A consumer brand wants a foldable mini quadcopter drone with its own handheld remote, to sell as an indoor toy for players from eight up. Children carry it to friends' homes in a jacket pocket or school bag, so it must pack small and be ready again in seconds. They fly it in living rooms, where it strikes walls and furniture. A knock from the front should make it give way, not break.

The remote is held like a game controller. Steering, trims, take-off and landing must be in reach without letting go. Players do not want to wait for a charge between flights. The brand wants to change the colour of the aircraft's top from batch to batch.

A contract manufacturer of consumer electronics will make it. Such a firm has a toolroom, machining, presses, moulding, printing, finishing and board assembly, with regular suppliers of castings, rubber, textiles, foam, motors, cells and fasteners.

| Need | Target or limit |
|---|---|
| Volume | 100,000 sets a year |
| Aircraft packed | within 110 × 100 × 45 mm |
| Aircraft ready to fly | at most 65 g |
| Hovering time | 6 minutes a charge |
| Lift at full throttle | at least 1.5 times the weight |
| Flying again after an empty battery | within 1 minute |
| Control range indoors | 20 m |
| Remote | within 170 × 120 × 70 mm |
| Remote's supply | AAA cells, up to 10.5 mm across and 44.5 mm long; 20 hours a set |
| Fall | 1 m onto a hard floor, still flies |
| Standards | EN 71-1, EN IEC 62115 (small cells reachable only with a tool), RoHS |

The designer's answer:

**What six minutes ask of sixty grams**

I aim for 61.5 g before guards, below the limit of 65 g. Each rotor then carries 61.5/4 = 15.4 g in hover and must reach about 23 g for the lift margin. Hovering takes about 12 W. A 3.7 V, 380 mAh lithium polymer cell would save 1.3 g but last only 5.8 minutes, and 5.3 at the 64 g that lift allows with guards. I therefore take 430 mAh. This cell holds 1.59 Wh, and using 80 % of it gives 1.27/12 = 0.106 h, or 6.4 minutes. That leaves hardly any slack, so weight and rotor size come first.

**Rotors too wide for the pocket**

At a given lift, the ideal hovering power rises as the rotor shrinks. A 46 mm rotor would pack more easily, but it needs 55/46 = 1.2 times the power and cuts the flight to about 5 minutes. I choose 55 mm. The rotor axes stand 88 mm apart lengthwise and 85.6 mm across, so the open craft measures 143 × 141 mm.

The arms are 20 mm long, on pivots 68 mm apart lengthwise. Folded straight fore and aft, they would reach 68 + 40 + 10 = 118 mm over the pods, which is too long. Swung inward by 110° they lie along the flanks, within the hull's 100 mm.

Folded, two neighbouring rotor axes are 28.6 mm apart. A blade of 27.5 mm radius pointing at its neighbour would hit the hub. The blades are therefore parked 21° off their arms, side by side, and the packed craft measures 100 × 90 × 38 mm.

**Turning the blades without gears**

A gear pair would let the motor run faster at less current, but every pod would need gears, a second shaft and bearings. A 7 × 20 mm coreless motor can drive the propeller directly.

| | Hover | Full throttle |
|---|---|---|
| Speed | 17,500 rpm | 22,000 rpm |
| Lift a rotor | 15.4 g | 15.4 × (22/17.5)² = 24 g |
| Torque | 0.85 mN·m | 1.3 mN·m |
| Current a motor | 1.15 A | 1.8 A |

The motor is rated at 1.0 mN·m and peaks at 1.5, so full throttle is for bursts. Its own bushes carry the rotor.

The propellers are polypropylene, which bends where a stiffer plastic would snap. Each hand has its own mould. The hub's six-sided bore, 0.94 mm across flats, grips the 1 mm shaft over about 3 mm.

In hover the winding turns 1.15² × 0.8 Ω, about 1 W, into heat. Three lands hold the can, with an air gap of 0.25 to 0.35 mm between them. Propeller air enters at windows in the pod's top and leaves through two holes in its floor.

**A fold that holds in flight and gives in a crash**

A hinge clamped by its screw would hold by friction and slacken with wear. Instead each hub turns freely on a 5.3 mm post with 0.1 mm play a side, and a moulded finger clicks into notches at both ends of the swing.

About 35 N·mm turns the arm out of its notch, an estimate still to be tested. That is 1.75 N at the pod. The motor's reaction is only 1.3 N·mm, so flight cannot fold the arm. A lug under the hub meets a fixed rib at each end.

The bore is 10.25 mm long with 0.2 mm total play, so a rotor can tilt by about 1.1°. The flight controller has to absorb that.

**Leads round a hinge**

Each motor's two leads run inside the hollow arm and round a sleeve on the hub. They lie at 4.3 mm radius, so a 110° fold winds on 4.3 × 1.92 = 8 mm. A loop in the hull supplies it.

**Three shells and one loose colour**

The lower body carries the posts, board and battery bay, and the upper frame closes the forks. A one-piece top would save four screws, but a new colour would then change the ears too. A separate yellow canopy keeps colour to one moulding.

At this volume the shells, arms and buttons are injection moulded in ABS. The hull's skin is about 0.9 mm and most bosses and ribs are drafted. Each arm splits into an upper piece and a cover, so that motor and leads can be laid in. Both are symmetrical and serve all four corners.

**Nine amperes under the belly**

Full throttle draws 4 × 1.8 = 7.2 A, or 4 × 2 = 8 A on a fresh cell, plus the electronics. The cell gives 25 × 0.43 = 10.8 A and its keyed plug bears 9 A. The small slide switch feeds only the regulator; with it off, the motor transistors are held off.

A built-in cell with a charging port would ground the craft while it charges. The cell therefore lies behind a door with a fingernail latch, and a 50 mm flying lead lets the connector come out with it. The latch alone would leave the cell within a small child's reach, so a 1.4 mm screw beside it locks the door. The board sits on three silicone grommets, which keep the rotors' shake from the motion sensor.

**A remote built on one board**

The sticks stand 93 mm apart and tilt 25° each way. Stick modules, eight face buttons, the power button and two shoulder buttons all sit on one board, so the housings carry no wiring for them. Each end of the 2.4 GHz link has a wire aerial, about a quarter wave or 31 mm long.

Two AAA cells in series give 3 V without a converter. The contacts are stamped from 0.4 mm phosphor bronze, and shoulders at each plus end keep a reversed cell off its contact.

**Assembly and repair**

- **Aircraft:** press the motors into the arms, close the covers and drop the arms on their posts. Glue in the lamps, screw down the board, then solder the leads from above. Screw the canopy to the frame and fix both with the four pivot screws. Battery, door, the door's screw and propellers follow.
- **Remote:** press the buttons and domes onto the board, screw it into the upper housing and add the stick caps. Screw in the contacts, solder their leads, close the housings, then fit cells and cover.

Propellers pull off by hand. A worn motor must be unsoldered, the price of leaving out four plugs.

**Check against the brief**

- **Volume:** not shown yet; moulds and stamping tools suit 100,000 sets, but cavities and cycle times for 400,000 arms a year have to be worked out.
- **Packed size:** met with the blades parked and no guards, 100 × 90 × 38 mm within 110 × 100 × 45 mm; with the guards that the blades need, it is open. Nothing locks the blades, and with blades turned straight out on both sides the craft is 2 × (29 + 27.5) = 113 mm wide, over the limit. I pack a soft strap in every set, which goes round the folded craft and holds them; whether it bends the thin blades has to be checked.
- **Mass:** 59.5 g as drawn, by adding up the pieces; the components on the flight board are not drawn and add a gram or two, which makes up to 61.5 g against 65 g. With guards, at up to 64 g, it is open until board and guards are weighed. The remote with its cells adds about 125 g, so the set comes to some 185 g before guards, strap, screwdriver, USB charging lead and the spare cell with its case.
- **Hover:** 6.4 minutes at 61.5 g by calculation, too close to 6 to count as met while the 12 W is an estimate. At the 64 g that lift allows with guards it is 6.4 × (61.5/64)^1.5 = 6.0, with nothing in hand. To be tested.
- **Lift:** 4 × 24/61.5 = 1.56 by calculation, and just 1.5 at the 64 g that guards may bring; to be tested. If lift or hovering time falls short, motor and propeller must be matched anew.
- **Flying again within a minute:** missed so far. With one flight cell the craft would wait for its charge, so I pack a second one and a screwdriver in every set. A loose cell is within a small child's reach too, also while it charges outside the craft. The case for it, which must open only with a tool and let the cell charge inside, has to be worked out. If its screw is like the door's, undoing and driving both takes 4 × 4.1/0.45 = 36 turns. At a turn a second that leaves 24 s for door, cells and plug, to be tested with a charged spare. Two cells also give only two flights before a charge; how many spares a set needs has to be asked of the brand.
- **Range:** to be tested.
- **Remote's size:** met, 153 × 104 × 59 mm within 170 × 120 × 70 mm.
- **Controls in reach:** the face buttons for trims, take-off and landing lie 27.5 mm from the stick axes; whether eight-year-olds' thumbs reach them has to be tried.
- **Ready in seconds:** open; the arms click out, but strap and guards have to be timed.
- **Remote's supply:** met by calculation. Two cells of 10.5 mm fit the 22 mm wide pocket, the sprung contacts take up the length, and about 1,000 mAh at 30 mA gives 33 hours against 20.
- **Fall:** to be tested with the guards on, which reach over the canopy and must not keep the front arms from folding. A blow from the front folds the front arms, though blades still turning strike the canopy if the arms swing far, so the controller must stop the motors at a blow. The blades take a moment to run down, so blows with turning rotors have to be tested too. A blow straight from the side drives the arms onto their stops, which must be thickened if they crack.
- **Small cells behind a tool:** met on the remote, whose cover is screwed, and on the aircraft, whose 37 × 20 × 8.5 mm cell is a small part and lies behind a screwed door. Changing cells takes longer for it. Missed for the spare cell, which lies loose until its case is worked out. Still missed is a captive screw on either cover: once undone, it can drop out and is a small part itself. How both are kept in their covers has to be worked out before tooling. The door's screw is also undone at every change of cell, which wears its thread in the ABS; once that strips, only the latch holds the door. A metal thread for it has to be worked out too.
- **EN 71-1, RoHS and the rest of EN IEC 62115:** to be tested, the last also for heat with a blocked rotor and while charging. The blades have no guards, which would add mass and packed size. Bare, they can hurt a child's eyes and fingers, so each pod must carry a guard. It has to clip off for folding, since rings wider than 55 mm cannot lie on axes 28.6 mm apart. Lift leaves 4 × 24/1.5 − 61.5 = 2.5 g for all four, so a guard may weigh only 0.6 g. Whether one so light survives a fall, how the guards pack and go on in seconds, and how a child is kept from flying without them has to be worked out. Solder is lead-free.

Two lesser weak spots remain. The detent fingers stay bent by 0.2 mm and may creep; if they slacken in warm storage, a steel spring must replace them. With a stick hard over, and most in a corner, its dome leaves a gap in the window, which a deeper skirt and a round window, which keeps the stick out of the corners, have to close.

The model that follows has no guards, nothing that keeps the two cover screws captive, no metal thread for the door's screw and no case for the spare cell. These four hold up its release. It also leaves out the strap, the spare cell, the USB charging lead and the screwdriver, which are in every set sold.

design.py (build123d, millimetres) builds the pieces and their assembly, and ends with product, the parts list, where each made piece names the folder of its shop programs. Its other words: bodies: what moves as one, the first standing still; joins: how the copies of a body hold; joints: a tree, each at 0 in the pose drawn; after: joints that move first; holds_by: the pair that keeps a setting, or hand, or load; stops: copies that meet at the end of a range; followers: pushed along until they touch; cables: drawn only; order: each copy with the way it comes from, and how far; show: about six seconds of the product at work; beside: lies by the product; limbs: a latch, tab or flap that bends as part of its piece; yearly: how many are made in a year; spec: the ratings, loads, sizes and flows of such a product; turn: leaves its place by turning; drives: what moves each axis; balances: it walks, flies, swims or balances. Part 1 of 3:

FILE: design.py
"""Folding mini quadcopter with its gamepad remote. The nose points to -X."""

import math
from bisect import bisect
from functools import cache
from itertools import accumulate

from build123d import *


def both_sides(points):
    return [*points, *((-x, y) for x, y in reversed(points))]


# ---- Aircraft: axes
PIVOT_X, PIVOT_Y = 34, 25.5
ARM_L = 20
ARM_OPEN = 60  # from the long axis
FOLD, STOW = 110, 21  # folded, the blades lie side by side, so far off their arms
CORNERS = {"front left": (-1, -1), "front right": (-1, 1), "rear right": (1, 1), "rear left": (1, -1)}
BLADE_AT = {"front left": 114, "front right": 129, "rear right": 51, "rear left": 125}

# ---- Aircraft: hull. A level is (z, nose, tail, half width)
WALL, SKIN = 1, 0.9  # the skin is the wall of hull, frame, door and battery bay
DRAFT, SLIGHT = 1, 0.6
WIDEST_X = 6
PLAN_POWERS = 3.5, 3
BELLY_Z, SEAM_Z = 9.5, 28
BELLY_R = 4
TUB_LEVELS = [(BELLY_Z, -40, 44, 19.3), (19, -44.2, 50, 19.9), (SEAM_Z, -46.8, 53.1, 20.35)]
FRAME_LEVELS = [TUB_LEVELS[-1], (31, -43, 53, 20.28), (34, -36.5, 52.9, 20.2)]
ARCH_X, ARCH_Z, ARCH_R = 3, 33.4, 330  # the joint between frame and canopy
CANOPY_NOSE, CANOPY_TAIL, CANOPY_HALF = -41.3, 53, 20.2
CROWN, CROWN_FULL = 4.8, 2.1
CANOPY_RIM = 1.5
VENT_X, VENT_PITCH, VENTS, VENT_W, VENT_H = 20, 2.2, 4, 1.2, 1.4

# ---- Aircraft: fork and pivot
EAR_R, NECK_HALF, NECK_L = 7.8, 5.3, 15
EAR_TOP = 29.4
CUP_Z, CUP_FLOOR, CUP_RIM = 14.5, 15.5, 17.2
CUP_R = 6.55
CHEEK_INNER, SHROUD_END = 7.5, 38  # the neck's inner wall begins so far behind the pivot; its outer wall runs on round the hub, to so many degrees from the open arm
POST_D, POST_BORE, POST_WEB_Z, PIVOT_PLAY = 5.3, 3.2, 23.8, 0.1
FINGER_W, FINGER_T, FINGER_FACE, FINGER_TOP = 4.6, 1.55, 1.9, 27.6
DETENT, DETENT_RAMP, DETENT_PRELOAD = 0.7, 52, 0.2  # about 35 N mm turn an arm out of its notch
LUG_W, LUG_H, STOP_T = 3.4, 1.7, 2.4

# ---- Aircraft: arm, measured from its seam
ARM_Z = 20
HUB_R, HUB_TOP, HUB_SKIRT_Z = 6.2, 7.75, 3
WAIST_R, BEAM_HOLLOW_X, BAND_Z = 5.15, 3.9, 6.2  # the detent finger touches only the band above the waist
BEAM_WALL, ARM_FLOAT = 1.1, 0.05
BEAM_W, BEAM_UP, BEAM_DOWN, BEAM_FROM = 7.2, 6.5, 2.5, 5
POD_R, POD_UP, POD_DOWN, POD_END_R = 5, 10.4, 14.2, 2
WINDOW_AT, WINDOW_W, WINDOW_Z = (0, 115, -115), 3.6, 5.7
DUCT_FROM, DUCT_W, DUCT_CORNER = 13, 5.8, 2.8
LAND_AT, LAND_W, AIR_GAP = (58, 180, -58), 2.2, 0.35  # three lands grip the can, and air passes between them
OUTLET_AT, OUTLET_R, OUTLET_D = (50, -50), 2.9, 1.8
FOOT_D, FOOT_TIP_D = 3.4, 2.2
ARM_SCREW_X, ARM_WEB = 9.8, 1.3

# ---- Coreless motor 7 x 20 and propeller
MOTOR_D, MOTOR_L, MOTOR_SHAFT, MOTOR_E, MOTOR_NOSE = 7, 20, 1, 5, 2.5
MOTOR_Z = ARM_Z + POD_UP - WALL  # the can's front face
MOTOR_SPARE = 0.6  # room behind the can for its length's scatter
LEAD_D, LEAD_Y, THIN_LEAD_D, BATTERY_LEAD_D, CELL_LEAD_D = 0.8, 1.3, 0.6, 1.4, 0.9
PRESS, FLAT_PRESS, PROP_PRESS, MOTOR_PRESS = 0.04, 0.09, 0.06, 0.07
PROP_D, PROP_PITCH, PROP_Z = 55, 30, 36.6
PROP_HUB_R, PROP_HUB_DOWN, PROP_HUB_UP = 2.1, 5.7, 1.6
BLADE_ROOT_T, BLADE_T, BLADE_ROOT_R, BLADE_EDGE = 1.1, 0.8, 14, 0.25  # the blade's back keeps PP's least wall of 0.7
AEROFOIL = [(-1, 0), (-0.8, 0.7), (-0.5, 0.97), (0, 1), (0.4, 1), (0.8, 0.95), (0.95, 0.6), (1, 0)]  # place from the trailing to the leading edge, share of the thickness
BLADE_CAMBER, BLADE_STEEPEST = 0.05, 22
BLADE = [(1, 3.6), (4, 5.6), (7, 6.9), (10, 7.9), (14, 9), (18, 9.6), (21.5, 9.2), (24, 8), (25.8, 6.2), (26.9, 4), (PROP_D / 2, 1.4)]  # radius, width in plan

# ---- Aircraft: inside
SCREW_D, SCREW_L, SCREW_PILOT, SCREW_CLEAR, SCREW_SINK, BOSS_D = 1.4, 5, 1.1, 1.6, 3.1, 3
CANOPY_SCREWS, WELL_Z = [(x, y) for x in (-29, 29) for y in (-8, 8)], 29.4
FRAME_WINDOWS = [(-25, 25, 16.5), (-37, 38, 4.2), (33, 47.5, 11.5)]  # from, to, half width
DOOR_FROM, DOOR_TO, DOOR_W, DOOR_PLAY, HOOK_PLAY = -29.5, 29.5, 23, 0.2, 0.1
DOOR_RIM = [(-25.3, 3.5), (-18, 4.5), (10, 4.5), (27, 1.5)]  # x, height of the rim that stiffens the door
DOOR_STOP_Y, DOOR_STOP_W, DOOR_STOP_L = 7, 3.6, 1.8
DOOR_SCREW = DOOR_FROM + 2.2, DOOR_STOP_Y  # between the door's front edge and its rim
TONGUE_W, TONGUE_L, LATCH_W, LATCH_T, LATCH_H, LATCH_GAP, BARB = 8, 1.6, 8, 1.4, 12, 1.9, 0.9
LATCH_FROM, LATCH_LEAD = DOOR_FROM + 0.6, 0.6  # set back and bevelled, so that its crown swings past the ledge
NAIL_L, NAIL_W, NAIL_DEEP = 2.4, 9, 2
BAY_FROM, BAY_TO, BAY_W, BAY_H, BAY_EAVE = -23, 15, 20.6, 9.8, 4.8
BAY_OPEN, BAY_CURB = (-12, 7.5), 2  # between its two hoops the bay is only a curb
BATTERY_L, BATTERY_W, BATTERY_T = 37, 20, 8.5  # an 852035 cell, with its protection board
BATTERY_PAD = 24, 12, 2
BOARD_L, BOARD_W, BOARD_T, BOARD_R, BOARD_Z = 52, 30, 0.8, 1.5, 25
BOARD_SCREWS = [(-16.5, 0), (12, -6.5), (12, 6.5)]
PAD_D, PAD_NECK_D, PAD_T, PAD_SQUEEZE, BOARD_BOSS_D = 6, 4.2, 1, 0.15, 5.6
FLANGE_D, FLANGE_T, SCREW_PITCH = 5, 0.4, 0.45
SOCKET_AT, SOCKET_W, SOCKET_T, SOCKET_H, SOCKET_PITCH, SOCKET_PIN, SOCKET_TAIL, PLUG_GRIP = (22, -4.5), 6.8, 4, 6, 2.8, 1, 2, 5
SUPPLY_X, SUPPLY_HOLE = 20, 1.2
BARO_AT, FOAM_W, FOAM_T, FOAM_R = (4.5, 8), 6, 3, 1
MOTOR_PAD_X, MOTOR_PAD_YS = 24, (12.6, 9.6)
LAMP_XS, LAMP_D, LAMP_Z, LAMP_PAD_X, LAMP_PITCH = (-36.7, 38), 3, 13.6, 24.4, 2.5
AERIAL_AT, WIRE_HOLE = (3.5, -13.5), 0.8
SLIDE_AT, SLIDE_TRAVEL, SLIDE_MID = (-11, -11.6), 2, 2.2
SLIDE_PIN_HOLE, SLIDE_LEG_HOLE = 0.9, 1.5
SLIDE_BODY, LEVER_X, LEVER_Y, LEVER_L = (8.6, 4.4, 4.5), 2, 1.5, 4
KNOB_D, KNOB_FROM, KNOB_L, KNOB_HUB_D, KNOB_HUB_L = 3.4, -15.6, 5.5, 4.6, 3

# ---- Remote, in its own frame: the sticks lie on X, the grips point to -Y
REMOTE_AT, REMOTE_TURN = (8.4, 129.3), -14.4
SHELL, TOP_SHELL, SPLIT_Z, SHELL_DRAFT = 1.3, 1.2, 13, 4
LIP_H, LIP_T, LIP_PLAY, REACH = 1.2, 0.95, 0.1, 2
GRIP = [(-64.8, 50.5, 75.5, 2, 29.5, (2.8, 3.5), SPLIT_Z), (-41, 29.5, 76.5, 0.8, 36, (3.1, 3.5), SPLIT_Z), (-28, 22, 75.5, 0.8, 37.5, (3.1, 3.5), SPLIT_Z),
        (-14, 20, 73.5, 1, 37, (3, 3.5), SPLIT_Z), (0, 20, 71, 1.5, 34.5, (3, 3.5), SPLIT_Z), (26, 26, 64, 2, 30, (3, 3.5), SPLIT_Z)]  # y, inner x, outer x, bottom, top, fullness, widest
GRIP_TIP, GRIP_FRONT = 12, 14
MIDDLE_PLAN = [(33, -41.5), (33, 15), (19, 39.5)]
SCOOP, SCOOP_R, SCOOP_SHIFT = [(17, 3), (5.8, -30.5)], 6.5, 4.5  # the tongue behind the power button: its floor is the deck's arch, moved forward
DECK = [(-45, 24.3), (-37.4, 36), (0, 39.6), (41, 35)]  # y, z: a bevel, then an arch
FACETS = [[(18.5, -37.4, 36.2), (30, -41.3, 26.5), (28.5, -28.3, 39.3)], [(17.2, 37.5, 35.3), (15, 14, 39.2), (26, 24, 33.5)]]
SHOULDER_PLAN = [(17, 8), (60, 8), (55.5, 27.5), (35.5, 35), (17, 27.5)]
SHOULDER_TOP, SHOULDER_BOTTOM = 33.8, 4
STICK_X, STICK_TILT = 46.5, 25
COLLAR_Z, COLLAR_R, COLLAR_CENTRE_Z = 41, 20, 34
PEDESTAL = [(21.6, 21), (21.2, 31), (19.2, COLLAR_Z)]
WINDOW, WINDOW_R = 22, 5
CRESCENT_R, CRESCENT_FROM, CRESCENT_TO, CRESCENT_BASE_Z = 34.2, 146, 277, 29
GROOVE = [(31, -34.2), (47.5, -35.4), (60.5, -46.5), (65, -56), (70, -66)]
GROOVE_W, GROOVE_DEEP = 0.8, 0.3
KEY_R, KEY_FROM, KEY_PITCH, KEY_D, KEY_TOP = 27.5, 174, 27, 7, 43
POWER_AT, POWER_D, POWER_TOP = (0, -5), 15.5, 41.8
KEY_PLAY = 0.3
KEY_FLANGE_D, KEY_FLANGE_T = 8.4, 0.9
STICK_Z, DOME_R, DOME_T, DOME_SPAN = 35, 15.5, 1.2, 66
STEM_D, STEM_TOP = 6.4, 20.8  # above the stick's pivot
CAP_D, CAP_H, CAP_RIBS, CAP_PEG_D, CAP_PEG_L = 20, 3.6, 20, 3.6, 3.3

# ---- Remote: inside
R_SCREW_D, R_SCREW_L, R_PILOT, R_CLEAR, R_SINK, R_BOSS_D = 2, 6, 1.6, 2.3, 4.4, 4.4
CASE_SCREWS, CASE_JOINT_Z = both_sides([(62, -44), (11, 31.5)]), 23
PCB_TOP, PCB_T = 28, 1
PCB_PLAN = [(58, -31.5), (58, 11), (52, 23.4), (37.5, 28.8), (24, 24)]
PCB_SCREWS, PCB_POSTS, PCB_STAYS = both_sides([(53, -24.5), (13, 18)]), both_sides([(9, -18)]), both_sides([(49.5, 21.5)])
PCB_PROPS, PCB_PROP_D = both_sides([(STICK_X, 0), (36, -17)]), 3  # under the sticks and the outer buttons
SHOULDER_KEY_W, SHOULDER_KEY_H, SHOULDER_KEY_OUT = 14, 13, 1.5
TACT_W, TACT_H, TACT_BODY_H, TACT_D, TACT_PX, TACT_PY, TACT_TRAVEL = 6, 13, 3.5, 3.5, 6.5, 4.5, 0.25
SIDE_TACT_Z, SIDE_TACT_TIP, SIDE_TACT_FRONT = 4, -1.5, -6
SIDE_TACT_PINS, SIDE_TACT_LEGS = both_sides([(2.25, -8.3)]), both_sides([(3.5, -10.8)])
LATCHING_W, LATCHING_H, LATCHING_OUT, LATCHING_STEM, LATCHING_TRAVEL, LATCHING_PITCH = 7, 7.2, 12, 3, 2.5, (2.54, 5)
GIMBAL_W, GIMBAL_H, GIMBAL_SHAFT, GIMBAL_TOP = 16, 11, 4, 12
GIMBAL_LEGS = [(x, y) for x in (-6.3, 6.3) for y in (-5, 5)]
GIMBAL_PINS = [(9.7, v) for v in (-2.5, 0, 2.5)] + [(v, 9.7) for v in (-2.5, 0, 2.5)]
PIN_HOLE, LEG_HOLE, SIDE_LEG_HOLE, LATCHING_HOLE = 1, 1.4, 1.3, 0.9
CELL_D, CELL_L, CELL_PIP, CELL_Y, CELL_PITCH, CELL_Z = 10.3, 44.3, 1.2, -18, 11, 6.9  # AAA (IEC LR03)
POCKET_L, POCKET_W, POCKET_TOP = 51, 22, 12.3
SIGN_X, SIGN_L, SIGN_W, SIGN_DEEP = 13, 5, 1.2, 0.3
COVER_W, COVER_FROM, COVER_TO, COVER_SLIDE = 55, -40.6, 6.2, 3.4
TOE_YS, TOE_L, TOE_OUT, TOE_PLAY = (-32.4, 3), 3, 1.4, 0.2
COVER_SCREW, COVER_SINK, COVER_WELL_D, COVER_BOSS_Z = (0, 2), 1.9, 6.8, 9
CONTACT_T, CONTACT_W, CONTACT_Z, CONTACT_SCREW_X, CONTACT_TAIL_X = 0.4, 6, 19.5, 18.5, 13.5
CONTACT_R, CONTACT_LEAN, CONTACT_FLARE, CONTACT_TIP = 0.8, 6, 40, 2.5
CONTACT_FREE = 4.5  # degrees that a leaf leans further in without its cell
SOUND_AT, SOUND_D, SOUND_TOP, SOUND_PITCH, SOUND_SLOT = (0, 17), 10, 22.5, 3.3, 2
PCB_WIRE_X, PCB_AERIAL = 3, (-21, 21)

UP = (Align.CENTER, Align.CENTER, Align.MIN)
DOWN = (Align.CENTER, Align.CENTER, Align.MAX)


def tan(degrees):
    return math.tan(math.radians(degrees))


def polar(radius, degrees):
    return radius * math.cos(math.radians(degrees)), radius * math.sin(math.radians(degrees))


def peg(d, z0, z1, draft=DRAFT, at=(0, 0)):
    """A drafted round boss or core pin, d across at z0, narrowing toward z1."""
    h = abs(z1 - z0)
    plane = Plane((*at, z0), z_dir=(0, 0, z1 - z0))
    return Solid.make_cone(d / 2, d / 2 - h * tan(draft), h, plane) if draft else Solid.make_cylinder(d / 2, h, plane)


def block(x0, x1, y0, y1, z0, z1, draft=DRAFT):
    """A drafted rib or pocket with these sides at z0, narrowing toward z1."""
    rim = lambda z, s: Wire.make_polygon([(x0 + s, y0 + s, z), (x1 - s, y0 + s, z), (x1 - s, y1 - s, z), (x0 + s, y1 - s, z)])
    return Solid.make_loft([rim(z0, 0), rim(z1, abs(z1 - z0) * tan(draft))], ruled=True)


def crush_socket(d, z0, z1, at=(0, 0), flats=8, press=FLAT_PRESS):
    """A many-sided hole whose flats give on a round pin of diameter d."""
    with BuildPart() as socket:
        with BuildSketch(Plane((*at, z0))):
            RegularPolygon((d - press) / 2, flats, major_radius=False)
        extrude(amount=z1 - z0)
    return socket.part


# ---------------------------------------------------------------- sculpted bodies


def section(x, y0, y1, z0, z1, n, mid, slope, side):
    """The half outline across X at x, above (side 1) or below mid. n: 2 is an ellipse, 3 full; always a pair (above, below)."""
    y, half = (y0 + y1) / 2, (y1 - y0) / 2
    high, power = (z1 - mid, n[0]) if side > 0 else (z0 - mid, n[1])
    lean = min(slope * abs(high), 0.6 * half)
    turns = [k * math.pi / 400 for k in range(401)]
    rise = [abs(math.sin(t)) ** (2 / power) if 0 < k < 400 else 0 for k, t in enumerate(turns)]
    fine = [Vector(x, y + (half - lean * r) * math.copysign(abs(math.cos(t)) ** (2 / power), math.cos(t)), mid + high * r) for t, r in zip(turns, rise)]
    run = [0, *accumulate((b - a).length for a, b in zip(fine, fine[1:]))]
    spots = [(bisect(run, s := run[-1] * k / 12) - 1, s) for k in range(1, 12)]
    points = [fine[0], *(fine[i] + (fine[i + 1] - fine[i]) * ((s - run[i]) / (run[i + 1] - run[i])) for i, s in spots), fine[-1]]
    ways = [Vector(0, -lean, way * high).normalized() * (run[-1] / 12) for way in (1, -1)]
    return Wire([Edge.make_spline(points, ways, parameters=list(range(13)), scale=False), Edge.make_line((x, y0, mid), (x, y1, mid))])


def domed(end, next_row, depth):
    """Rows that close an end over depth, while it tapers on toward next_row."""
    rows = []
    for f in (0.12, 0.2, 0.3, 0.4, 0.5, 0.6, 0.7, 0.8, 0.87, 0.93, 0.97, 0.99, 1):
        share = depth * (1 - math.sqrt(1 - f * f)) / abs(next_row[0] - end[0])
        x, y0, y1, z0, z1 = (a + (b - a) * share for a, b in zip(end[:5], next_row[:5]))
        y, (n, mid) = (y0 + y1) / 2, end[5:]
        rows.append((x, y + (y0 - y) * f, y + (y1 - y) * f, mid + (z0 - mid) * f, mid + (z1 - mid) * f, n, mid))
    return rows


def even(rows, count=24):
    """Rows at even steps, on curves that pass through the given ones and never overshoot them."""
    flat = [(*r[:5], *r[5], r[6]) for r in rows]
    steps = [math.hypot(b[0] - a[0], max(abs(v - u) for u, v in zip(a[1:5], b[1:5]))) for a, b in zip(flat, flat[1:])]
    rates = [[(v - u) / h for u, v in zip(a, b)] for a, b, h in zip(flat, flat[1:], steps)]
    slopes = [rates[0], *([2 * p * q / (p + q) if p * q > 0 else 0 for p, q in zip(a, b)] for a, b in zip(rates, rates[1:])), rates[-1]]
    out = []
    for i in range(count):
        s, k = i * sum(steps) / (count - 1), 0
        while k < len(steps) - 1 and s > steps[k]:
            s, k = s - steps[k], k + 1
        t, h = s / steps[k], steps[k]
        r = [(1 + 2 * t) * (1 - t) ** 2 * a + t * (1 - t) ** 2 * h * p + t * t * (3 - 2 * t) * b + t * t * (t - 1) * h * q for a, b, p, q in zip(flat[k], flat[k + 1], slopes[k], slopes[k + 1])]
        out.append((*r[:5], (r[5], r[6]), r[7]))
    return out


def sculpt(rows, side, draft):
    """A smooth half body along X through rows (x, y0, y1, z0, z1, n, mid)."""
    near = [(rows[max(k - 1, 0)], rows[min(k + 1, len(rows) - 1)]) for k in range(len(rows))]
    steep = [min(math.hypot(1, max(abs(b[1] - a[1]), abs(b[2] - a[2])) / (b[0] - a[0])), 4) for a, b in near]
    return Solid.make_loft([section(*r, tan(draft) * s, side) for r, s in zip(rows, steep)])


def plan_point(turn, nose, tail, half):
    """A point of the hull's rounded plan; turn runs from the tail (0) over +Y to the nose (180)."""
    c, s = polar(1, turn)
    reach = tail - WIDEST_X if c > 0 else WIDEST_X - nose
    lo, hi = 0, 1.5
    for _ in range(40):
        r = (lo + hi) / 2
        lo, hi = (r, hi) if abs(r * c) ** PLAN_POWERS[0] + abs(r * s) ** PLAN_POWERS[1] < 1 else (lo, r)
    return WIDEST_X + reach * r * c, half * r * s


def hull(levels):
    """A loft through the hull's plan at each level."""
    ring = lambda z, *plan: Wire([Edge.make_spline([Vector(*plan_point(turn, *plan), z) for turn in range(0, 360, 10)], periodic=True, parameters=list(range(37)))])
    return Solid.make_loft([ring(*level) for level in levels])


def arch_z(x):
    return ARCH_Z - ARCH_R + math.sqrt(ARCH_R**2 - (x - ARCH_X) ** 2)


def under_arch(lift=0):
    return Solid.make_cylinder(ARCH_R + lift, 200, Plane((ARCH_X, -100, ARCH_Z - ARCH_R), x_dir=(0, 0, -1), z_dir=(0, 1, 0)))


@cache
def tub_body(inset=0):
    """The lower body's skin, or the room so far inside it."""
    levels = [(z, nose + 1.1 * inset, tail - 1.15 * inset, half - inset) for z, nose, tail, half in TUB_LEVELS]
    levels[0] = (BELLY_Z + inset, levels[0][1] - inset / 2, levels[0][2] + inset * 0.7, levels[0][3] + inset / 20)
    levels[-1] = (SEAM_Z + inset / 2, *levels[-1][1:])
    with BuildPart() as tub:
        add(hull(levels))
        fillet(tub.faces().sort_by(Axis.Z)[0].edges(), BELLY_R - inset)
    return tub.part


@cache
def frame_body(inset=0):
    """The upper frame's skin before it is cut to the arch, or the room inside it."""
    levels = [(z, nose + (1.5 + k / 3) * inset, tail - 1.1 * inset, half - 1.1 * inset) for k, (z, nose, tail, half) in enumerate(FRAME_LEVELS)]
    levels[0] = (SEAM_Z - inset / 2, *levels[0][1:])
    levels[-1] = (levels[-1][0] + inset / 2, *levels[-1][1:])
    return hull(levels)


@cache
def canopy_body(inset=0):
    """The crowned canopy, reaching a little under the arch, or the room inside it."""
    edge, rows = inset * CANOPY_RIM / WALL, []
    for turn in (176, 169, 162, 155, 148, 141, 134, 126, 117, 108, 99, 90, 81, 72, 63, 54, 46, 39, 32, 25, 18, 11, 4):
        x, y = plan_point(turn, CANOPY_NOSE + edge, CANOPY_TAIL - edge, CANOPY_HALF - edge)
        mid = arch_z(x) - 0.1 - inset / 3
        rows.append((x, -y, y, mid, mid + (CROWN - inset * 0.7) * y / (CANOPY_HALF - edge), (CROWN_FULL,) * 2, mid))
    return sculpt(rows, 1, 10)


@cache
def grip_body(side, inset=0):
    """The remote's right grip above (side 1) or below the split, or the room so far inside it."""
    rows = GRIP
    if inset:
        slope = lambda k, i: (GRIP[min(k + 1, len(GRIP) - 1)][i] - GRIP[max(k - 1, 0)][i]) / (GRIP[min(k + 1, len(GRIP) - 1)][0] - GRIP[max(k - 1, 0)][0])
        rows = [(r[0], *(r[i] + inset * math.hypot(1, slope(k, i)) * (1 if i % 2 else -1) for i in range(1, 5)), *r[5:]) for k, r in enumerate(GRIP)]
    first, last = (rows[0][0] + inset, *rows[0][1:]), (rows[-1][0] - inset, *rows[-1][1:])
    rows = even(domed(first, rows[1], GRIP_TIP - inset) + rows[1:-1] + domed(last, rows[-2], GRIP_FRONT - inset)[::-1])
    past = REACH * bool(inset)
    return sculpt([(y, -x1, -x0, z0, z1, n, mid - side * past) for y, x0, x1, z0, z1, n, mid in rows], side, 2).rotate(Axis.Z, 90)


def drafted(plan, inset, side, z):
    """A prism on a plan at the remote's split, drafted toward z."""
    past = REACH * bool(inset)
    with BuildPart() as prism:
        with BuildSketch(Plane.XY.offset(SPLIT_Z - side * past)):
            Polygon(*plan, align=None)
            if inset:
                offset(amount=past * tan(SHELL_DRAFT) - inset, kind=Kind.INTERSECTION)
        extrude(amount=side * (abs(z - SPLIT_Z) + past - inset), taper=SHELL_DRAFT)
        if side < 0:
            chamfer(prism.faces().sort_by(Axis.Z)[0].edges(), 1.6 - inset * 0.6)
    return prism.part


def under_deck(inset):
    with BuildPart() as deck:
        with BuildSketch(Plane.YZ):
            with BuildLine():
                Polyline(DECK[-1], (DECK[-1][0] + 5, 0), (DECK[0][0], 0), *DECK[:2])
                ThreePointArc(*DECK[1:])
            make_face()
            if inset:
                offset(amount=-inset, kind=Kind.INTERSECTION)
        extrude(amount=STICK_X, both=True)
    return deck.part


def scoop(inset):
    """The tongue-shaped hollow that deepens from the power button toward the rear."""
    with BuildPart() as hollow:
        with BuildSketch(Plane.XY.offset(SHOULDER_TOP)) as plan:
            Polygon(*both_sides(SCOOP)[::-1], align=None)
            fillet(plan.vertices().group_by(Axis.Y)[0], SCOOP_R)
            if inset:
                offset(amount=inset, kind=Kind.INTERSECTION)
        extrude(amount=COLLAR_Z - SHOULDER_TOP, taper=-SHELL_DRAFT)
        add(under_deck(inset).translate((0, SCOOP_SHIFT, 0)), mode=Mode.SUBTRACT)
    return hollow.part


def middle_body(inset):
    """The faceted deck between the grips."""
    with BuildPart() as middle:
        add(drafted(both_sides(MIDDLE_PLAN), inset, 1, COLLAR_Z + TOP_SHELL))
        add(under_deck(inset), mode=Mode.INTERSECT)
        add(scoop(inset), mode=Mode.SUBTRACT)
        for corners in FACETS:
            a, b, c = map(Vector, corners)
            out = (b - a).cross(c - a)
            for s in (1, -1):
                split(bisect_by=Plane((s * a.X, a.Y, a.Z), z_dir=(s * out.X, out.Y, out.Z)).offset(-inset), keep=Keep.BOTTOM)
    return middle.part


def turret_body(inset):
    """The right stick's pedestal and domed collar, with the crescent that carries four buttons."""
    radius, ledge_z = COLLAR_R - inset, COLLAR_Z - inset / 3
    foot = (math.sqrt(radius**2 - (ledge_z - COLLAR_CENTRE_Z) ** 2), ledge_z)
    wall = [(r - inset, z) for r, z in PEDESTAL[: 2 if inset else 3]]
    crown_x, crown_z = polar(radius, 60)
    with BuildPart() as turret:
        with BuildSketch(Plane.XZ):
            with BuildLine():
                Polyline((0, COLLAR_CENTRE_Z + radius), (0, wall[0][1]), *wall, foot)
                ThreePointArc(foot, (crown_x, COLLAR_CENTRE_Z + crown_z), (0, COLLAR_CENTRE_Z + radius))
            make_face()
        revolve(axis=Axis.Z)
        with BuildSketch(Plane.XY.offset(CRESCENT_BASE_Z - inset)) as band:
            Circle(CRESCENT_R - inset)
            Circle(WINDOW / 2 + inset, mode=Mode.SUBTRACT)
            middle = (CRESCENT_FROM + CRESCENT_TO) / 2
            apex = polar(inset * 1.1, middle)
            Polygon(apex, *(Vector(apex) + Vector(polar(3 * CRESCENT_R, a)) for a in (CRESCENT_FROM, middle, CRESCENT_TO)), align=None, mode=Mode.INTERSECT)
            fillet(band.vertices().sort_by_distance((0, 0, 0))[-2:], 7 - inset)
        extrude(amount=COLLAR_Z - 0.2 - CRESCENT_BASE_Z, taper=5)
    return turret.part.translate((STICK_X, 0, 0))


@cache
def remote_body(side, inset=0):
    """The skin of the remote's upper (side 1) or lower housing, or the room so far inside it."""
    with BuildPart() as skin:
        add(grip_body(side, inset))
        add(drafted(SHOULDER_PLAN, inset, side, SHOULDER_TOP if side > 0 else SHOULDER_BOTTOM))
        if side > 0:
            add(turret_body(inset))
        mirror(about=Plane.YZ)
        add(middle_body(inset) if side > 0 else drafted(both_sides(MIDDLE_PLAN), inset, side, 0))
    return skin.part


def blade_section(radius, width, places=(-1, 0, 1)):
    """Points across a blade from its trailing (-1) to its leading edge (1): (y, height of the camber line)."""
    slope = min(PROP_PITCH / (2 * math.pi * radius), tan(BLADE_STEEPEST) * min(radius / 4, 1))
    return [(u * width / 2, u * width / 2 * slope + BLADE_CAMBER * width * (0.5 - u * u)) for u in places]


@cache
def blade_body(hand):
    """One blade along +X, a cambered aerofoil with a round nose and a thin tail; hand 1 lifts when it turns anticlockwise."""
    places, shares = zip(*AEROFOIL)
    wires = []
    for radius, width in BLADE:
        line = blade_section(radius, width, places)
        thickest = BLADE_T + (BLADE_ROOT_T - BLADE_T) * max(1 - radius / BLADE_ROOT_R, 0)
        halves = [(BLADE_EDGE + share * (thickest - BLADE_EDGE)) / 2 for share in shares]
        top, bottom = (Edge.make_spline([Vector(radius, hand * y, z + way * half) for (y, z), half in zip(line, halves)], parameters=list(places)) for way in (1, -1))
        wires.append(Wire([top, Edge.make_line(top @ 1, bottom @ 1), bottom, Edge.make_line(bottom @ 0, top @ 0)]))
    return Solid.make_loft(wires)


def arm_place(corner):
    sx, sy = CORNERS[corner]
    return Location((sx * PIVOT_X, sy * PIVOT_Y, 0), (0, 0, math.degrees(math.atan2(sy * tan(ARM_OPEN), sx))))


def at_corners(shape):
    """A shape in the frame of the rear right arm, placed and mirrored to all four corners."""
    placed = shape.moved(arm_place("rear right"))
    rear = [placed, placed.mirror(Plane.XZ)]
    return rear + [s.mirror(Plane.YZ) for s in rear]


def beam_body(side, inset, x0, x1):
    """Half of the arm's round-shouldered beam, above (side 1) or below its seam."""
    high, half, past = (BEAM_UP if side > 0 else BEAM_DOWN) - inset, BEAM_W / 2 - inset, inset
    lean = tan(2 * DRAFT)
    with BuildPart() as beam:
        with BuildSketch(Plane.YZ.offset(x0)) as outline:
            Polygon(*both_sides([(half + past * lean, -side * past), (half - high * lean, side * high)])[::side], align=None)
            fillet(outline.vertices().group_by(Axis.Y)[-1 if side > 0 else 0], (2.8 if side > 0 else 1.8) - inset)
        extrude(amount=x1 - x0)
    return beam.part


# ---------------------------------------------------------------- aircraft, made


FLOOR_Z = BELLY_Z + SKIN
BAY_TOP = FLOOR_Z + BAY_H
FINGER_FRONT = HUB_R - DETENT  # at its root, behind the pivot
FINGER_X = FINGER_FRONT + FINGER_T / 2
ARM_BORE = POST_D + 2 * PIVOT_PLAY
SLEEVE_D = ARM_BORE + 2 * WALL
THRUST_Z = ARM_Z - BEAM_DOWN - ARM_FLOAT
LEDGE_Z = BELLY_Z + NAIL_DEEP + WALL  # the door's barb hooks over it
BOARD_TOP = BOARD_Z + BOARD_T
PAD_SEAT_Z, PAD_TOP_Z = BOARD_Z - PAD_T + PAD_SQUEEZE, BOARD_TOP + PAD_T - PAD_SQUEEZE


def fork_blank():
    """The cupped lower ear with the two cheeks of its neck; the outer one shrouds the motor's leads."""
    with BuildPart() as fork:
        add(block(-NECK_L, 0, -NECK_HALF, NECK_HALF, SEAM_Z, CUP_Z))
        add(peg(2 * EAR_R + 0.2, SEAM_Z, CUP_Z))
        add(block(-CHEEK_INNER, NECK_L, -1, NECK_L, CUP_RIM, SEAM_Z + 1, -DRAFT), mode=Mode.SUBTRACT)
        add(block(0, NECK_L, 0, NECK_L, CUP_RIM, SEAM_Z + 1, -DRAFT).rotate(Axis.Z, -SHROUD_END), mode=Mode.SUBTRACT)
    return fork.part


def fork_room():
    """The inside of the cup, and the way for the leads through the neck."""
    half = NECK_HALF - WALL - (SEAM_Z - CUP_FLOOR) * tan(DRAFT)
    return peg(2 * CUP_R, CUP_FLOOR, SEAM_Z + 1, -SLIGHT) + block(-NECK_L - 1, 0, -half, half, CUP_FLOOR, SEAM_Z + 1, -DRAFT)


def finger_plan():
    """The detent finger's section: a nose with a flat face between two steep ramps, on a wide back."""
    nose = [(FINGER_FACE / 2, FINGER_FRONT), (FINGER_FACE / 2 + DETENT / tan(DETENT_RAMP), HUB_R)]
    with BuildSketch() as plan:
        Polygon(*both_sides([*nose, (FINGER_W / 2, HUB_R + 0.25), (FINGER_W / 2, FINGER_FRONT + FINGER_T)]), align=None, rotation=90)
    return plan.sketch


def fork_post():
    """The pivot post with its thrust shoulder, the two stop ribs and the detent finger."""
    root, rib = CUP_FLOOR - 0.1, LUG_W / 2 + STOP_T
    with BuildPart() as post:
        add(block(POST_D / 4, EAR_R, -rib, -LUG_W / 2, root, CUP_RIM - 0.05, 0))
        add(block(POST_D / 4, EAR_R, LUG_W / 2, rib, root, CUP_RIM - 0.05, 0).rotate(Axis.Z, FOLD))
        add(peg(2 * CUP_R + WALL, root, CUP_RIM, 0), mode=Mode.INTERSECT)
        add(peg(POST_D + 1.4, root, THRUST_Z))
        add(peg(POST_D, THRUST_Z, SEAM_Z - PIVOT_PLAY, SLIGHT))
        extrude(finger_plan().translate((0, 0, root)), FINGER_TOP - root, taper=SLIGHT)
        add(peg(2 * HUB_R - 0.2, FINGER_TOP, FINGER_TOP - 0.7, 40) - peg(POST_D + 1, FINGER_TOP, THRUST_Z, 0), mode=Mode.SUBTRACT)  # lead-in for the hub
    return post.part


def post_sink():
    return peg(POST_BORE, CUP_Z - 0.1, POST_WEB_Z - WALL, SLIGHT)


def knob_slot():
    with BuildPart() as slot:
        with BuildSketch(Plane.XZ.offset(-KNOB_FROM)):
            with Locations((SLIDE_AT[0], SEAM_Z)):
                SlotCenterToCenter(SLIDE_TRAVEL + 2 * KEY_PLAY, KNOB_D + 2 * KEY_PLAY)
        extrude(amount=KNOB_L)
    return slot.part


def bay_sections(grow, reach):
    """The bay's plan at its mouth, its eaves and its roof; grown by so much at its sides and roof, and by reach at its ends."""
    sections = []
    for z, half, lean in ((FLOOR_Z - 0.1, DOOR_W / 2, 0), (FLOOR_Z + BAY_EAVE, DOOR_W / 2 - 0.1, 0.1), (BAY_TOP + grow, BAY_W / 2 - grow / 4, 0.2)):
        x0, x1, y = BAY_FROM - reach + lean, BAY_TO + reach - lean, half + grow
        sections.append(Wire.make_polygon([(x0, -y, z), (x1, -y, z), (x1, y, z), (x0, y, z)]))
    return sections


def bay_body(grow):
    """The room for the battery, grown by so much. Its eaves lean in and centre the cell."""
    return Solid.make_loft(bay_sections(grow, grow), ruled=True)


def bay_tunnel(reach):
    """The way for the door's rim and the battery's leads, under both end walls of the bay."""
    return Solid.make_loft(bay_sections(0, reach)[:2], ruled=True)


def nail_recess(grow):
    """The hollow in the belly from which a fingernail draws the door's latch back."""
    return block(DOOR_FROM - NAIL_L - grow, DOOR_FROM + 0.3, -NAIL_W / 2 - grow, NAIL_W / 2 + grow, BELLY_Z + grow / 2 - 0.1, BELLY_Z + NAIL_DEEP + grow, 3 * DRAFT)


def boss_wells(grow=0):
    return [peg(BOARD_BOSS_D - 2 * WALL + 2 * grow, BAY_TOP - 0.1, PAD_SEAT_Z - WALL + grow, at=at) for at in BOARD_SCREWS]


def make_lower_body():
    with BuildPart() as body:
        add(tub_body())
        add(at_corners(fork_blank()))
        add(tub_body(SKIN), mode=Mode.SUBTRACT)
        add(at_corners(fork_room()), mode=Mode.SUBTRACT)
        add(at_corners(fork_post()))
        add(at_corners(post_sink()), mode=Mode.SUBTRACT)
        add(at_corners(peg(BOSS_D + PIVOT_PLAY, POST_WEB_Z, SEAM_Z, -SLIGHT)), mode=Mode.SUBTRACT)
        add(at_corners(peg(SCREW_CLEAR, CUP_Z, SEAM_Z, 0)), mode=Mode.SUBTRACT)
        add(knob_slot(), mode=Mode.SUBTRACT)
        # battery bay, door opening, latch ledge and the four stops that the door shuts against
        add(bay_body(SKIN) - block(*BAY_OPEN, -DOOR_W, DOOR_W, FLOOR_Z + BAY_CURB, SEAM_Z, -DRAFT))
        add(nail_recess(WALL) - block(DOOR_FROM, DOOR_TO, -DOOR_W, DOOR_W, BELLY_Z, SEAM_Z, -DRAFT))
        add(block(DOOR_FROM, DOOR_TO, -DOOR_W / 2, DOOR_W / 2, FLOOR_Z, BELLY_Z - 1, -DRAFT), mode=Mode.SUBTRACT)
        add([bay_body(0), bay_tunnel(2 * WALL), nail_recess(0)], mode=Mode.SUBTRACT)
        for x in (DOOR_FROM, DOOR_TO):
            add([block(x - DOOR_STOP_L, x + DOOR_STOP_L, y - DOOR_STOP_W / 2, y + DOOR_STOP_W / 2, FLOOR_Z, FLOOR_Z + 1.2 * WALL) for y in (-DOOR_STOP_Y, DOOR_STOP_Y)])
        # the boss for the door's screw, carried by a rib on the floor
        add(peg(BOSS_D, FLOOR_Z, FLOOR_Z + SCREW_L, at=DOOR_SCREW))
        add(block(DOOR_FROM - DOOR_STOP_L, DOOR_SCREW[0], DOOR_SCREW[1] - WALL / 2, DOOR_SCREW[1] + WALL / 2, FLOOR_Z, FLOOR_Z + 3 * WALL))
        add(peg(SCREW_PILOT, BELLY_Z, FLOOR_Z + SCREW_L + 1, 0, DOOR_SCREW), mode=Mode.SUBTRACT)
        # the board's bosses: each grommet lies on a shoulder, and its screw seats on the post
        add([peg(BOARD_BOSS_D, PAD_SEAT_Z, BAY_TOP + WALL / 2, -DRAFT, at) for at in BOARD_SCREWS])
        add([peg(BOSS_D, PAD_SEAT_Z, PAD_TOP_Z, SLIGHT, at) for at in BOARD_SCREWS])
        add(boss_wells(), mode=Mode.SUBTRACT)
        add([peg(SCREW_PILOT, PAD_TOP_Z, BAY_TOP, 0, at) for at in BOARD_SCREWS], mode=Mode.SUBTRACT)
        # lamp seats
        add([peg(LAMP_D + 2.3 * WALL, FLOOR_Z - 0.1, LAMP_Z, at=(x, 0)) for x in LAMP_XS])
        add([peg(LAMP_D + 0.1, BELLY_Z - 1, LAMP_Z, 0, (x, 0)) for x in LAMP_XS], mode=Mode.SUBTRACT)
    return body.part


def frame_openings():
    """What is hollowed from above: the wells for the canopy's bosses and the vent slots under its rim."""
    wells = [peg(BOSS_D + PIVOT_PLAY, WELL_Z, ARCH_Z + 1, -DRAFT, at) for at in CANOPY_SCREWS]
    xs = [VENT_X + VENT_PITCH * (k - (VENTS - 1) / 2) for k in range(VENTS)]
    return wells + [block(x - VENT_W / 2, x + VENT_W / 2, y - 1.5, y + 1.5, arch_z(VENT_X) - VENT_H, ARCH_Z + 1, -3 * DRAFT) for x in xs for y in (0.6 - CANOPY_HALF, CANOPY_HALF - 0.6)]


def make_upper_frame():
    with BuildPart() as ear:
        with BuildSketch(Plane.XY.offset(SEAM_Z)):
            Circle(EAR_R)
            Rectangle(NECK_L, 2 * NECK_HALF, align=(Align.MAX, Align.CENTER))
        extrude(amount=EAR_TOP - SEAM_Z)
        fillet(ear.faces().sort_by(Axis.Z)[-1].edges(), 0.5)
    with BuildPart() as frame:
        add(frame_body() & under_arch())
        add(at_corners(ear.part))
        add(frame_body(SKIN) & under_arch(-SKIN), mode=Mode.SUBTRACT)
        add(at_corners(peg(BOSS_D, SEAM_Z, POST_WEB_Z, SLIGHT)))
        add(at_corners(peg(SCREW_PILOT, POST_WEB_Z, EAR_TOP - WALL, 0)), mode=Mode.SUBTRACT)
        add([peg(BOSS_D + 2.4 * WALL, arch_z(x) - WALL / 2, WELL_Z - WALL, at=(x, y)) for x, y in CANOPY_SCREWS])
        add(frame_openings(), mode=Mode.SUBTRACT)
        add([peg(SCREW_CLEAR, SEAM_Z, ARCH_Z, 0, at) for at in CANOPY_SCREWS], mode=Mode.SUBTRACT)
        with BuildSketch(Plane.XY.offset(ARCH_Z + 1)):  # lightening windows
            for x0, x1, half in FRAME_WINDOWS:
                with Locations(((x0 + x1) / 2, 0)):
                    RectangleRounded(x1 - x0, 2 * half, 4)
        extrude(amount=SEAM_Z - ARCH_Z - 1, mode=Mode.SUBTRACT)
        add(knob_slot(), mode=Mode.SUBTRACT)
    return frame.part


def make_canopy():
    with BuildPart() as canopy:
        add(canopy_body())
        add(under_arch(), mode=Mode.SUBTRACT)
        add(canopy_body(WALL), mode=Mode.SUBTRACT)
        for at in CANOPY_SCREWS:
            ceiling = max(p.Z for p, _ in canopy_body(WALL).find_intersection_points(Axis((*at, 0), (0, 0, 1))))
            add(peg(BOSS_D, WELL_Z, ceiling + WALL / 2, -SLIGHT, at))
            add(peg(SCREW_PILOT, WELL_Z, ceiling, 0, at), mode=Mode.SUBTRACT)
    return canopy.part


def make_battery_door():
    """A shallow tray with a tongue at the rear and a U-shaped latch at the front, which a fingernail draws back with about 5 N.
    One screw locks it, so that the cell comes out only with a tool (EN IEC 62115)."""
    x0, x1, half = DOOR_FROM + DOOR_PLAY, DOOR_TO - DOOR_PLAY, DOOR_W / 2 - DOOR_PLAY
    root, top, lean = LATCH_FROM + LATCH_T + LATCH_GAP, BELLY_Z + LATCH_H, LATCH_H * tan(1.5 * DRAFT)
    hook, barb, (rim_from, _), (rim_to, _) = FLOOR_Z + HOOK_PLAY, LEDGE_Z + HOOK_PLAY, DOOR_RIM[0], DOOR_RIM[-1]
    with BuildPart() as rim:
        with BuildSketch(Plane.XZ):
            Polygon((rim_from, FLOOR_Z), (rim_to, FLOOR_Z), *((x, FLOOR_Z + h) for x, h in DOOR_RIM[::-1]), align=None)
        extrude(amount=half, both=True)
        add(block(rim_from, rim_to, -half, half, FLOOR_Z, top, SLIGHT), mode=Mode.INTERSECT)
        add(block(rim_from + WALL, x1, WALL - half, half - WALL, FLOOR_Z, top, -SLIGHT), mode=Mode.SUBTRACT)
    with BuildPart() as latch:
        with BuildSketch(Plane.XZ):
            Polygon((LATCH_FROM, BELLY_Z), (LATCH_FROM + LATCH_T, BELLY_Z), (LATCH_FROM + LATCH_T + lean, top - LATCH_T), (root - lean, top - LATCH_T), (root, BELLY_Z), (root + LATCH_T, BELLY_Z), (root + LATCH_T - lean, top),
                    (LATCH_FROM + lean + LATCH_LEAD, top), (LATCH_FROM + lean, top - 2 * LATCH_LEAD), (LATCH_FROM + 0.7 * lean, barb + 4), (DOOR_FROM - BARB, barb + 0.5), (DOOR_FROM - BARB, barb), (LATCH_FROM, barb), align=None)
        extrude(amount=LATCH_W / 2, both=True)
        add(block(x0 - 2 * BARB, root + 2 * LATCH_T, -LATCH_W / 2, LATCH_W / 2, BELLY_Z, top), mode=Mode.INTERSECT)
    with BuildPart() as door:
        add(block(x0, x1, -half, half, FLOOR_Z, BELLY_Z))
        add(block(x0 - 1, root, -LATCH_W / 2 - 1, LATCH_W / 2 + 1, BELLY_Z, FLOOR_Z, 0), mode=Mode.SUBTRACT)
        add(peg(SCREW_CLEAR, BELLY_Z, FLOOR_Z, 0, DOOR_SCREW), mode=Mode.SUBTRACT)
        add([rim.part, latch.part])
        with BuildSketch(Plane.XZ):
            Polygon((x1 - TONGUE_L, FLOOR_Z), (x1, FLOOR_Z), (x1, hook), (DOOR_TO + TONGUE_L, hook), (DOOR_TO + TONGUE_L, hook + 1.2 * WALL), (x1 - TONGUE_L + WALL / 2, hook + 1.2 * WALL), align=None)
        extrude(amount=TONGUE_W / 2, both=True)
    return door.part


def hub_relief():
    """What is cut away under the hub's band, but for the beam's root."""
    half = BEAM_W / 2 + 0.1
    return block(-NECK_L, BEAM_FROM + 0.2, -NECK_L, NECK_L, -1, BAND_Z) - block(0, NECK_L, -half, half, BAND_Z, HUB_SKIRT_Z)


def make_arm():
    """Hub, beam and motor pod, from the seam up."""
    pod, lip = (ARM_L, 0), POD_UP - WALL
    with BuildPart() as arm:
        add(peg(2 * POD_R, 0, POD_UP, 1.5 * DRAFT, pod))
        fillet(arm.faces().sort_by(Axis.Z)[-1].edges(), 0.8)
        add(peg(2 * HUB_R, HUB_SKIRT_Z, HUB_TOP, SLIGHT) - (hub_relief() - peg(2 * WAIST_R, BAND_Z, -1)))
        add(beam_body(1, 0, BEAM_FROM, ARM_L))
        add(beam_body(1, BEAM_WALL, BEAM_HOLLOW_X, ARM_L - 2) - peg(MOTOR_D + 2 * (AIR_GAP + WALL), -1, POD_UP, -SLIGHT, pod), mode=Mode.SUBTRACT)
        add(peg(SLEEVE_D, 0, HUB_TOP - WALL / 2, -SLIGHT))
        add(peg(ARM_BORE - 0.05, 0, HUB_TOP, SLIGHT), mode=Mode.SUBTRACT)
        add(peg(BOSS_D, 0, BEAM_UP - WALL / 2, -SLIGHT, (ARM_SCREW_X, 0)))
        add(peg(SCREW_PILOT, 0, BEAM_UP - WALL, 0, (ARM_SCREW_X, 0)), mode=Mode.SUBTRACT)
        add(peg(MOTOR_D - MOTOR_PRESS, 0, lip, 0, pod), mode=Mode.SUBTRACT)  # seat of a 7 mm motor can
        add(peg(MOTOR_D + 0.5, 0, 1, 18, pod), mode=Mode.SUBTRACT)  # lead-in
        lands = [block(0, POD_R, -LAND_W / 2, LAND_W / 2, POD_UP, -1, SLIGHT).rotate(Axis.Z, turn).translate(pod) for turn in LAND_AT]
        add(peg(MOTOR_D + 2 * AIR_GAP, 0, lip, SLIGHT, pod).cut(*lands), mode=Mode.SUBTRACT)
        add(peg(MOTOR_D - 2 * WALL, lip, POD_UP, 0, pod), mode=Mode.SUBTRACT)
        add([block(1, POD_R + 1, -WINDOW_W / 2, WINDOW_W / 2, WINDOW_Z, POD_UP + 1, -3 * DRAFT).rotate(Axis.Z, turn).translate(pod) for turn in WINDOW_AT], mode=Mode.SUBTRACT)
        # detent notches, open and folded either way, so shallow that the finger still presses in them
        shift = DETENT_PRELOAD + (ARM_Z + BAND_Z - CUP_FLOOR) * tan(SLIGHT)
        for turn in (0, FOLD, -FOLD):
            extrude(finger_plan().translate((-shift, 0, BAND_Z)).rotate(Axis.Z, turn), HUB_TOP - BAND_Z, mode=Mode.SUBTRACT)
    return arm.part


def arm_screw_sink():
    return peg(SCREW_SINK, -BEAM_DOWN - 1, -ARM_WEB, DRAFT, (ARM_SCREW_X, 0))


def duct_body(inset, top):
    """The duct in which the motor's leads turn and rise beside the pod, or the room so far inside it."""
    with BuildPart() as duct:
        add(block(DUCT_FROM + inset, ARM_L - 1.5, inset - DUCT_W / 2, DUCT_W / 2 - inset, top, 0.1 + inset - POD_DOWN))
        chamfer(duct.faces().sort_by(Axis.Z)[0].edges().sort_by(Axis.X)[0], DUCT_CORNER - 0.6 * inset)
    return duct.part


def cup_body(inset):
    with BuildPart() as cup:
        add(peg(2 * (POD_R - inset), 0, inset - POD_DOWN, SLIGHT, (ARM_L, 0)))
        fillet(cup.faces().sort_by(Axis.Z)[0].edges(), POD_END_R - inset)
    return cup.part


def air_outlets():
    return [peg(OUTLET_D, -POD_DOWN - 1, POD_END_R - POD_DOWN, DRAFT, polar(OUTLET_R, turn)).translate((ARM_L, 0)) for turn in OUTLET_AT]


def make_arm_cover():
    """The arm's underside with the motor's vented cup, the duct for its leads and the foot, from the seam down."""
    pod, seat = (ARM_L, 0), MOTOR_Z - MOTOR_L - MOTOR_SPARE - ARM_Z
    with BuildPart() as cover:
        add(cup_body(0))
        add(peg(2 * WAIST_R, 0, -BEAM_DOWN))
        add(beam_body(-1, 0, HUB_R / 2, ARM_L))
        add(duct_body(0, -0.1))
        add([cup_body(WALL), duct_body(WALL, 0), beam_body(-1, WALL, BEAM_HOLLOW_X, ARM_SCREW_X - SCREW_SINK / 2 - WALL)], mode=Mode.SUBTRACT)
        add(air_outlets(), mode=Mode.SUBTRACT)
        add(peg(ARM_BORE, 0, -BEAM_DOWN, 0), mode=Mode.SUBTRACT)
        add(peg(ARM_BORE + 0.4, -BEAM_DOWN, 0.3 - BEAM_DOWN, 45), mode=Mode.SUBTRACT)  # lead-in
        add(arm_screw_sink(), mode=Mode.SUBTRACT)
        add(peg(SCREW_CLEAR, 0, -BEAM_DOWN, 0, (ARM_SCREW_X, 0)), mode=Mode.SUBTRACT)
        add(block(POST_D / 2 + 0.9, CUP_R - 0.5, -LUG_W / 2, LUG_W / 2, -BEAM_DOWN, -BEAM_DOWN - LUG_H, 0))  # stop lug
        for turn in (0, 100, -100):  # ribs that back and centre the motor
            add(block(MOTOR_D / 2 - 1, POD_R - 0.9, -0.55, 0.55, 0.8 - POD_DOWN, seat).rotate(Axis.Z, turn).translate(pod))
            add(block(MOTOR_D / 2 + 0.02, POD_R - 0.5, -0.5, 0.5, seat, -0.5, SLIGHT).rotate(Axis.Z, turn).translate(pod))
        with BuildSketch(Plane.XZ.shift_origin((ARM_L, 0, 0))) as foot:
            Polygon((0, WALL / 2 - POD_DOWN), (0, -ARM_Z), (FOOT_TIP_D / 2, -ARM_Z), (FOOT_D / 2, WALL / 2 - POD_DOWN), align=None)
            fillet(foot.vertices().group_by(Axis.Y)[0].sort_by(Axis.X)[-1], 0.6)
        revolve(axis=Axis((ARM_L, 0, 0), (0, 0, 1)))
    return cover.part


def propeller(hand):
    with BuildPart() as prop:
        with BuildSketch(Plane.XZ) as hub:
            Polygon((0, -PROP_HUB_DOWN), (PROP_HUB_R - 0.5, -PROP_HUB_DOWN), (PROP_HUB_R, -1), (PROP_HUB_R, PROP_HUB_UP), (0, PROP_HUB_UP), align=None)
            fillet(hub.vertices().group_by(Axis.Y)[-1].sort_by(Axis.X)[-1], 0.9)
        revolve(axis=Axis.Z)
        with PolarLocations(0, 2):
            add(blade_body(hand))
        add(crush_socket(MOTOR_SHAFT, -PROP_HUB_DOWN, MOTOR_Z + MOTOR_E - PROP_Z, flats=6, press=PROP_PRESS), mode=Mode.SUBTRACT)  # the motor's 1 mm shaft
        add(peg(MOTOR_SHAFT + 0.4, -PROP_HUB_DOWN, 0.4 - PROP_HUB_DOWN, 35), mode=Mode.SUBTRACT)  # lead-in
    return prop.part


def make_clockwise_propeller():
    return propeller(-1)


def make_anticlockwise_propeller():
    return propeller(1)


def make_switch_knob():
    with BuildPart() as knob:
        add(peg(KNOB_HUB_D, 0, KNOB_HUB_L))
        add(peg(KNOB_D, KNOB_HUB_L, KNOB_L))
        fillet(knob.faces().sort_by(Axis.Z)[-1].edges(), 0.7)
        Box(LEVER_X - PRESS, LEVER_Y - PRESS, KNOB_FROM - SLIDE_AT[1] + SLIDE_BODY[2] / 2 + LEVER_L, align=UP, mode=Mode.SUBTRACT)  # the slide switch's lever
    return knob.part


MOTOR_PADS = {corner: [(sx * MOTOR_PAD_X, sy * y) for y in MOTOR_PAD_YS] for corner, (sx, sy) in CORNERS.items()}
LAMP_PADS = [[(s * LAMP_PAD_X, y * LAMP_PITCH / 2) for y in (1, -1)] for s in (-1, 1)]

SUPPLY_PADS = [(SUPPLY_X, s * SOCKET_PITCH / 2) for s in (1, -1)]
SLIDE_PINS = [(SLIDE_AT[0] + x, SLIDE_AT[1]) for x in (-2, 0, 2)]
SLIDE_LEGS = [(SLIDE_AT[0] + x, SLIDE_AT[1]) for x in (-4.1, 4.1)]


def make_flight_board():
    with BuildPart() as board:
        with BuildSketch():
            RectangleRounded(BOARD_L, BOARD_W, BOARD_R)
            wires = [*sum(MOTOR_PADS.values(), []), *sum(LAMP_PADS, []), AERIAL_AT]
            for d, places in ((PAD_NECK_D, BOARD_SCREWS), (WIRE_HOLE, wires), (SUPPLY_HOLE, SUPPLY_PADS), (SLIDE_PIN_HOLE, SLIDE_PINS), (SLIDE_LEG_HOLE, SLIDE_LEGS)):
                with Locations(*places):
                    Circle(d / 2, mode=Mode.SUBTRACT)
        extrude(amount=BOARD_T)
    return board.part


def make_board_pad():
    """A grommet that keeps the motors' shake from the board, drawn free: shoulder and screw squeeze each flange by PAD_SQUEEZE."""
    with BuildPart() as pad:
        with Locations((0, 0, -PAD_T), (0, 0, BOARD_T)):
            Cylinder(PAD_D / 2, PAD_T, align=UP)
        Cylinder(PAD_NECK_D / 2, BOARD_T, align=UP)
        Hole(BOSS_D / 2)
    return pad.part


def foam_block(length, width, thickness):
    with BuildPart() as foam:
        with BuildSketch():
            RectangleRounded(length, width, FOAM_R)
        extrude(amount=thickness)
    return foam.part


def make_sensor_foam():
    """Shields the pressure sensor from draught and light."""
    return foam_block(FOAM_W, FOAM_W, FOAM_T)


def make_battery_pad():
    """Presses the battery against its bay's roof."""
    return foam_block(*BATTERY_PAD)


# ---------------------------------------------------------------- remote, made

KEYS = both_sides([(STICK_X + x, y) for x, y in (polar(KEY_R, KEY_FROM + k * KEY_PITCH) for k in range(4))])
CELL_YS = [CELL_Y - CELL_PITCH / 2, CELL_Y + CELL_PITCH / 2]
PLUS_ENDS = list(zip((1, -1), CELL_YS))  # the side of each cell's plus pole
CONTACT_SCREWS = [(CONTACT_SCREW_X, CELL_YS[0]), (CONTACT_SCREW_X, CELL_YS[1]), (-CONTACT_SCREW_X, CELL_Y)]
GIMBALS = [Location((-STICK_X, 0, 0)), Location((STICK_X, 0, 0), (0, 0, 90))]
PCB_UNDER = PCB_TOP - PCB_T
SHOULDER_KEY_Z = SPLIT_Z + KEY_PLAY + SHOULDER_KEY_H / 2


def shoulder_place(side):
    """On the shoulder's slanted face: X runs along it, Y points out."""
    (x0, y0), (x1, y1) = SHOULDER_PLAN[3], SHOULDER_PLAN[2]
    return Location((side * (0.55 * x0 + 0.45 * x1), 0.55 * y0 + 0.45 * y1, 0), (0, 0, side * math.degrees(math.atan2(y1 - y0, x1 - x0))))


def shoulder_notches():
    half = SHOULDER_KEY_W / 2 + KEY_PLAY + 0.15
    return [block(-half, half, -3, 2, SPLIT_Z, SPLIT_Z + SHOULDER_KEY_H + 2 * KEY_PLAY, SLIGHT).moved(shoulder_place(side)) for side in (-1, 1)]


def lip_plug(inset, z0, z1):
    """The housings' outline so far inside their skin, for the lip and its rebate."""
    face = remote_body(-1, inset).faces().filter_by(Plane.XY).sort_by(Axis.Z)[-1]
    return Solid.extrude(face.translate((0, 0, z0 - SPLIT_Z - REACH)), (0, 0, z1 - z0))


def face_openings():
    """The sticks' square windows and the buttons' holes."""
    with BuildPart() as openings:
        with BuildSketch(Plane.XY.offset(COLLAR_Z - 1)):
            with Locations((-STICK_X, 0), (STICK_X, 0)):
                RectangleRounded(WINDOW, WINDOW, WINDOW_R)
        extrude(amount=COLLAR_R, taper=-DRAFT)
        add([peg(KEY_D + 2 * KEY_PLAY, COLLAR_Z - 2.5, COLLAR_Z + 1, -DRAFT, at) for at in KEYS])
        add(peg(POWER_D + 2 * KEY_PLAY, COLLAR_Z - 4, COLLAR_Z + 1, -DRAFT, POWER_AT))
    return openings.solids()


def make_remote_top():
    with BuildPart() as groove:
        with BuildSketch(Plane.XY.offset(SPLIT_Z + LIP_H + 0.5)):
            with BuildLine():
                Polyline(*GROOVE)
                offset(amount=GROOVE_W / 2)
            make_face()
        extrude(amount=COLLAR_Z - SPLIT_Z)
        add(grip_body(1, GROOVE_DEEP), mode=Mode.SUBTRACT)
        mirror(about=Plane.YZ)
    bosses = [(at, CASE_JOINT_Z) for at in CASE_SCREWS] + [(at, PCB_TOP) for at in PCB_SCREWS]
    with BuildPart() as top:
        add(remote_body(1))
        posts = [peg(R_BOSS_D, z, COLLAR_Z + 2, -SLIGHT, at) for at, z in bosses] + [peg(1.6, PCB_TOP, COLLAR_Z, -SLIGHT, at) for at in PCB_STAYS]
        add(remote_body(1, TOP_SHELL).cut(*posts), mode=Mode.SUBTRACT)
        for at, z in bosses:
            ceiling = max(p.Z for p, _ in remote_body(1, TOP_SHELL).find_intersection_points(Axis((*at, 0), (0, 0, 1))))
            add(peg(R_PILOT, z, min(z + R_SCREW_L - 1, ceiling - 0.2), 0, at), mode=Mode.SUBTRACT)
            add(peg(R_PILOT - 0.1, z, ceiling, at=at), mode=Mode.SUBTRACT)
        add(lip_plug(LIP_T, SPLIT_Z - 1, SPLIT_Z + LIP_H + LIP_PLAY), mode=Mode.SUBTRACT)
        add(face_openings(), mode=Mode.SUBTRACT)
        add(shoulder_notches(), mode=Mode.SUBTRACT)
        add(groove.part, mode=Mode.SUBTRACT)
    return top.part
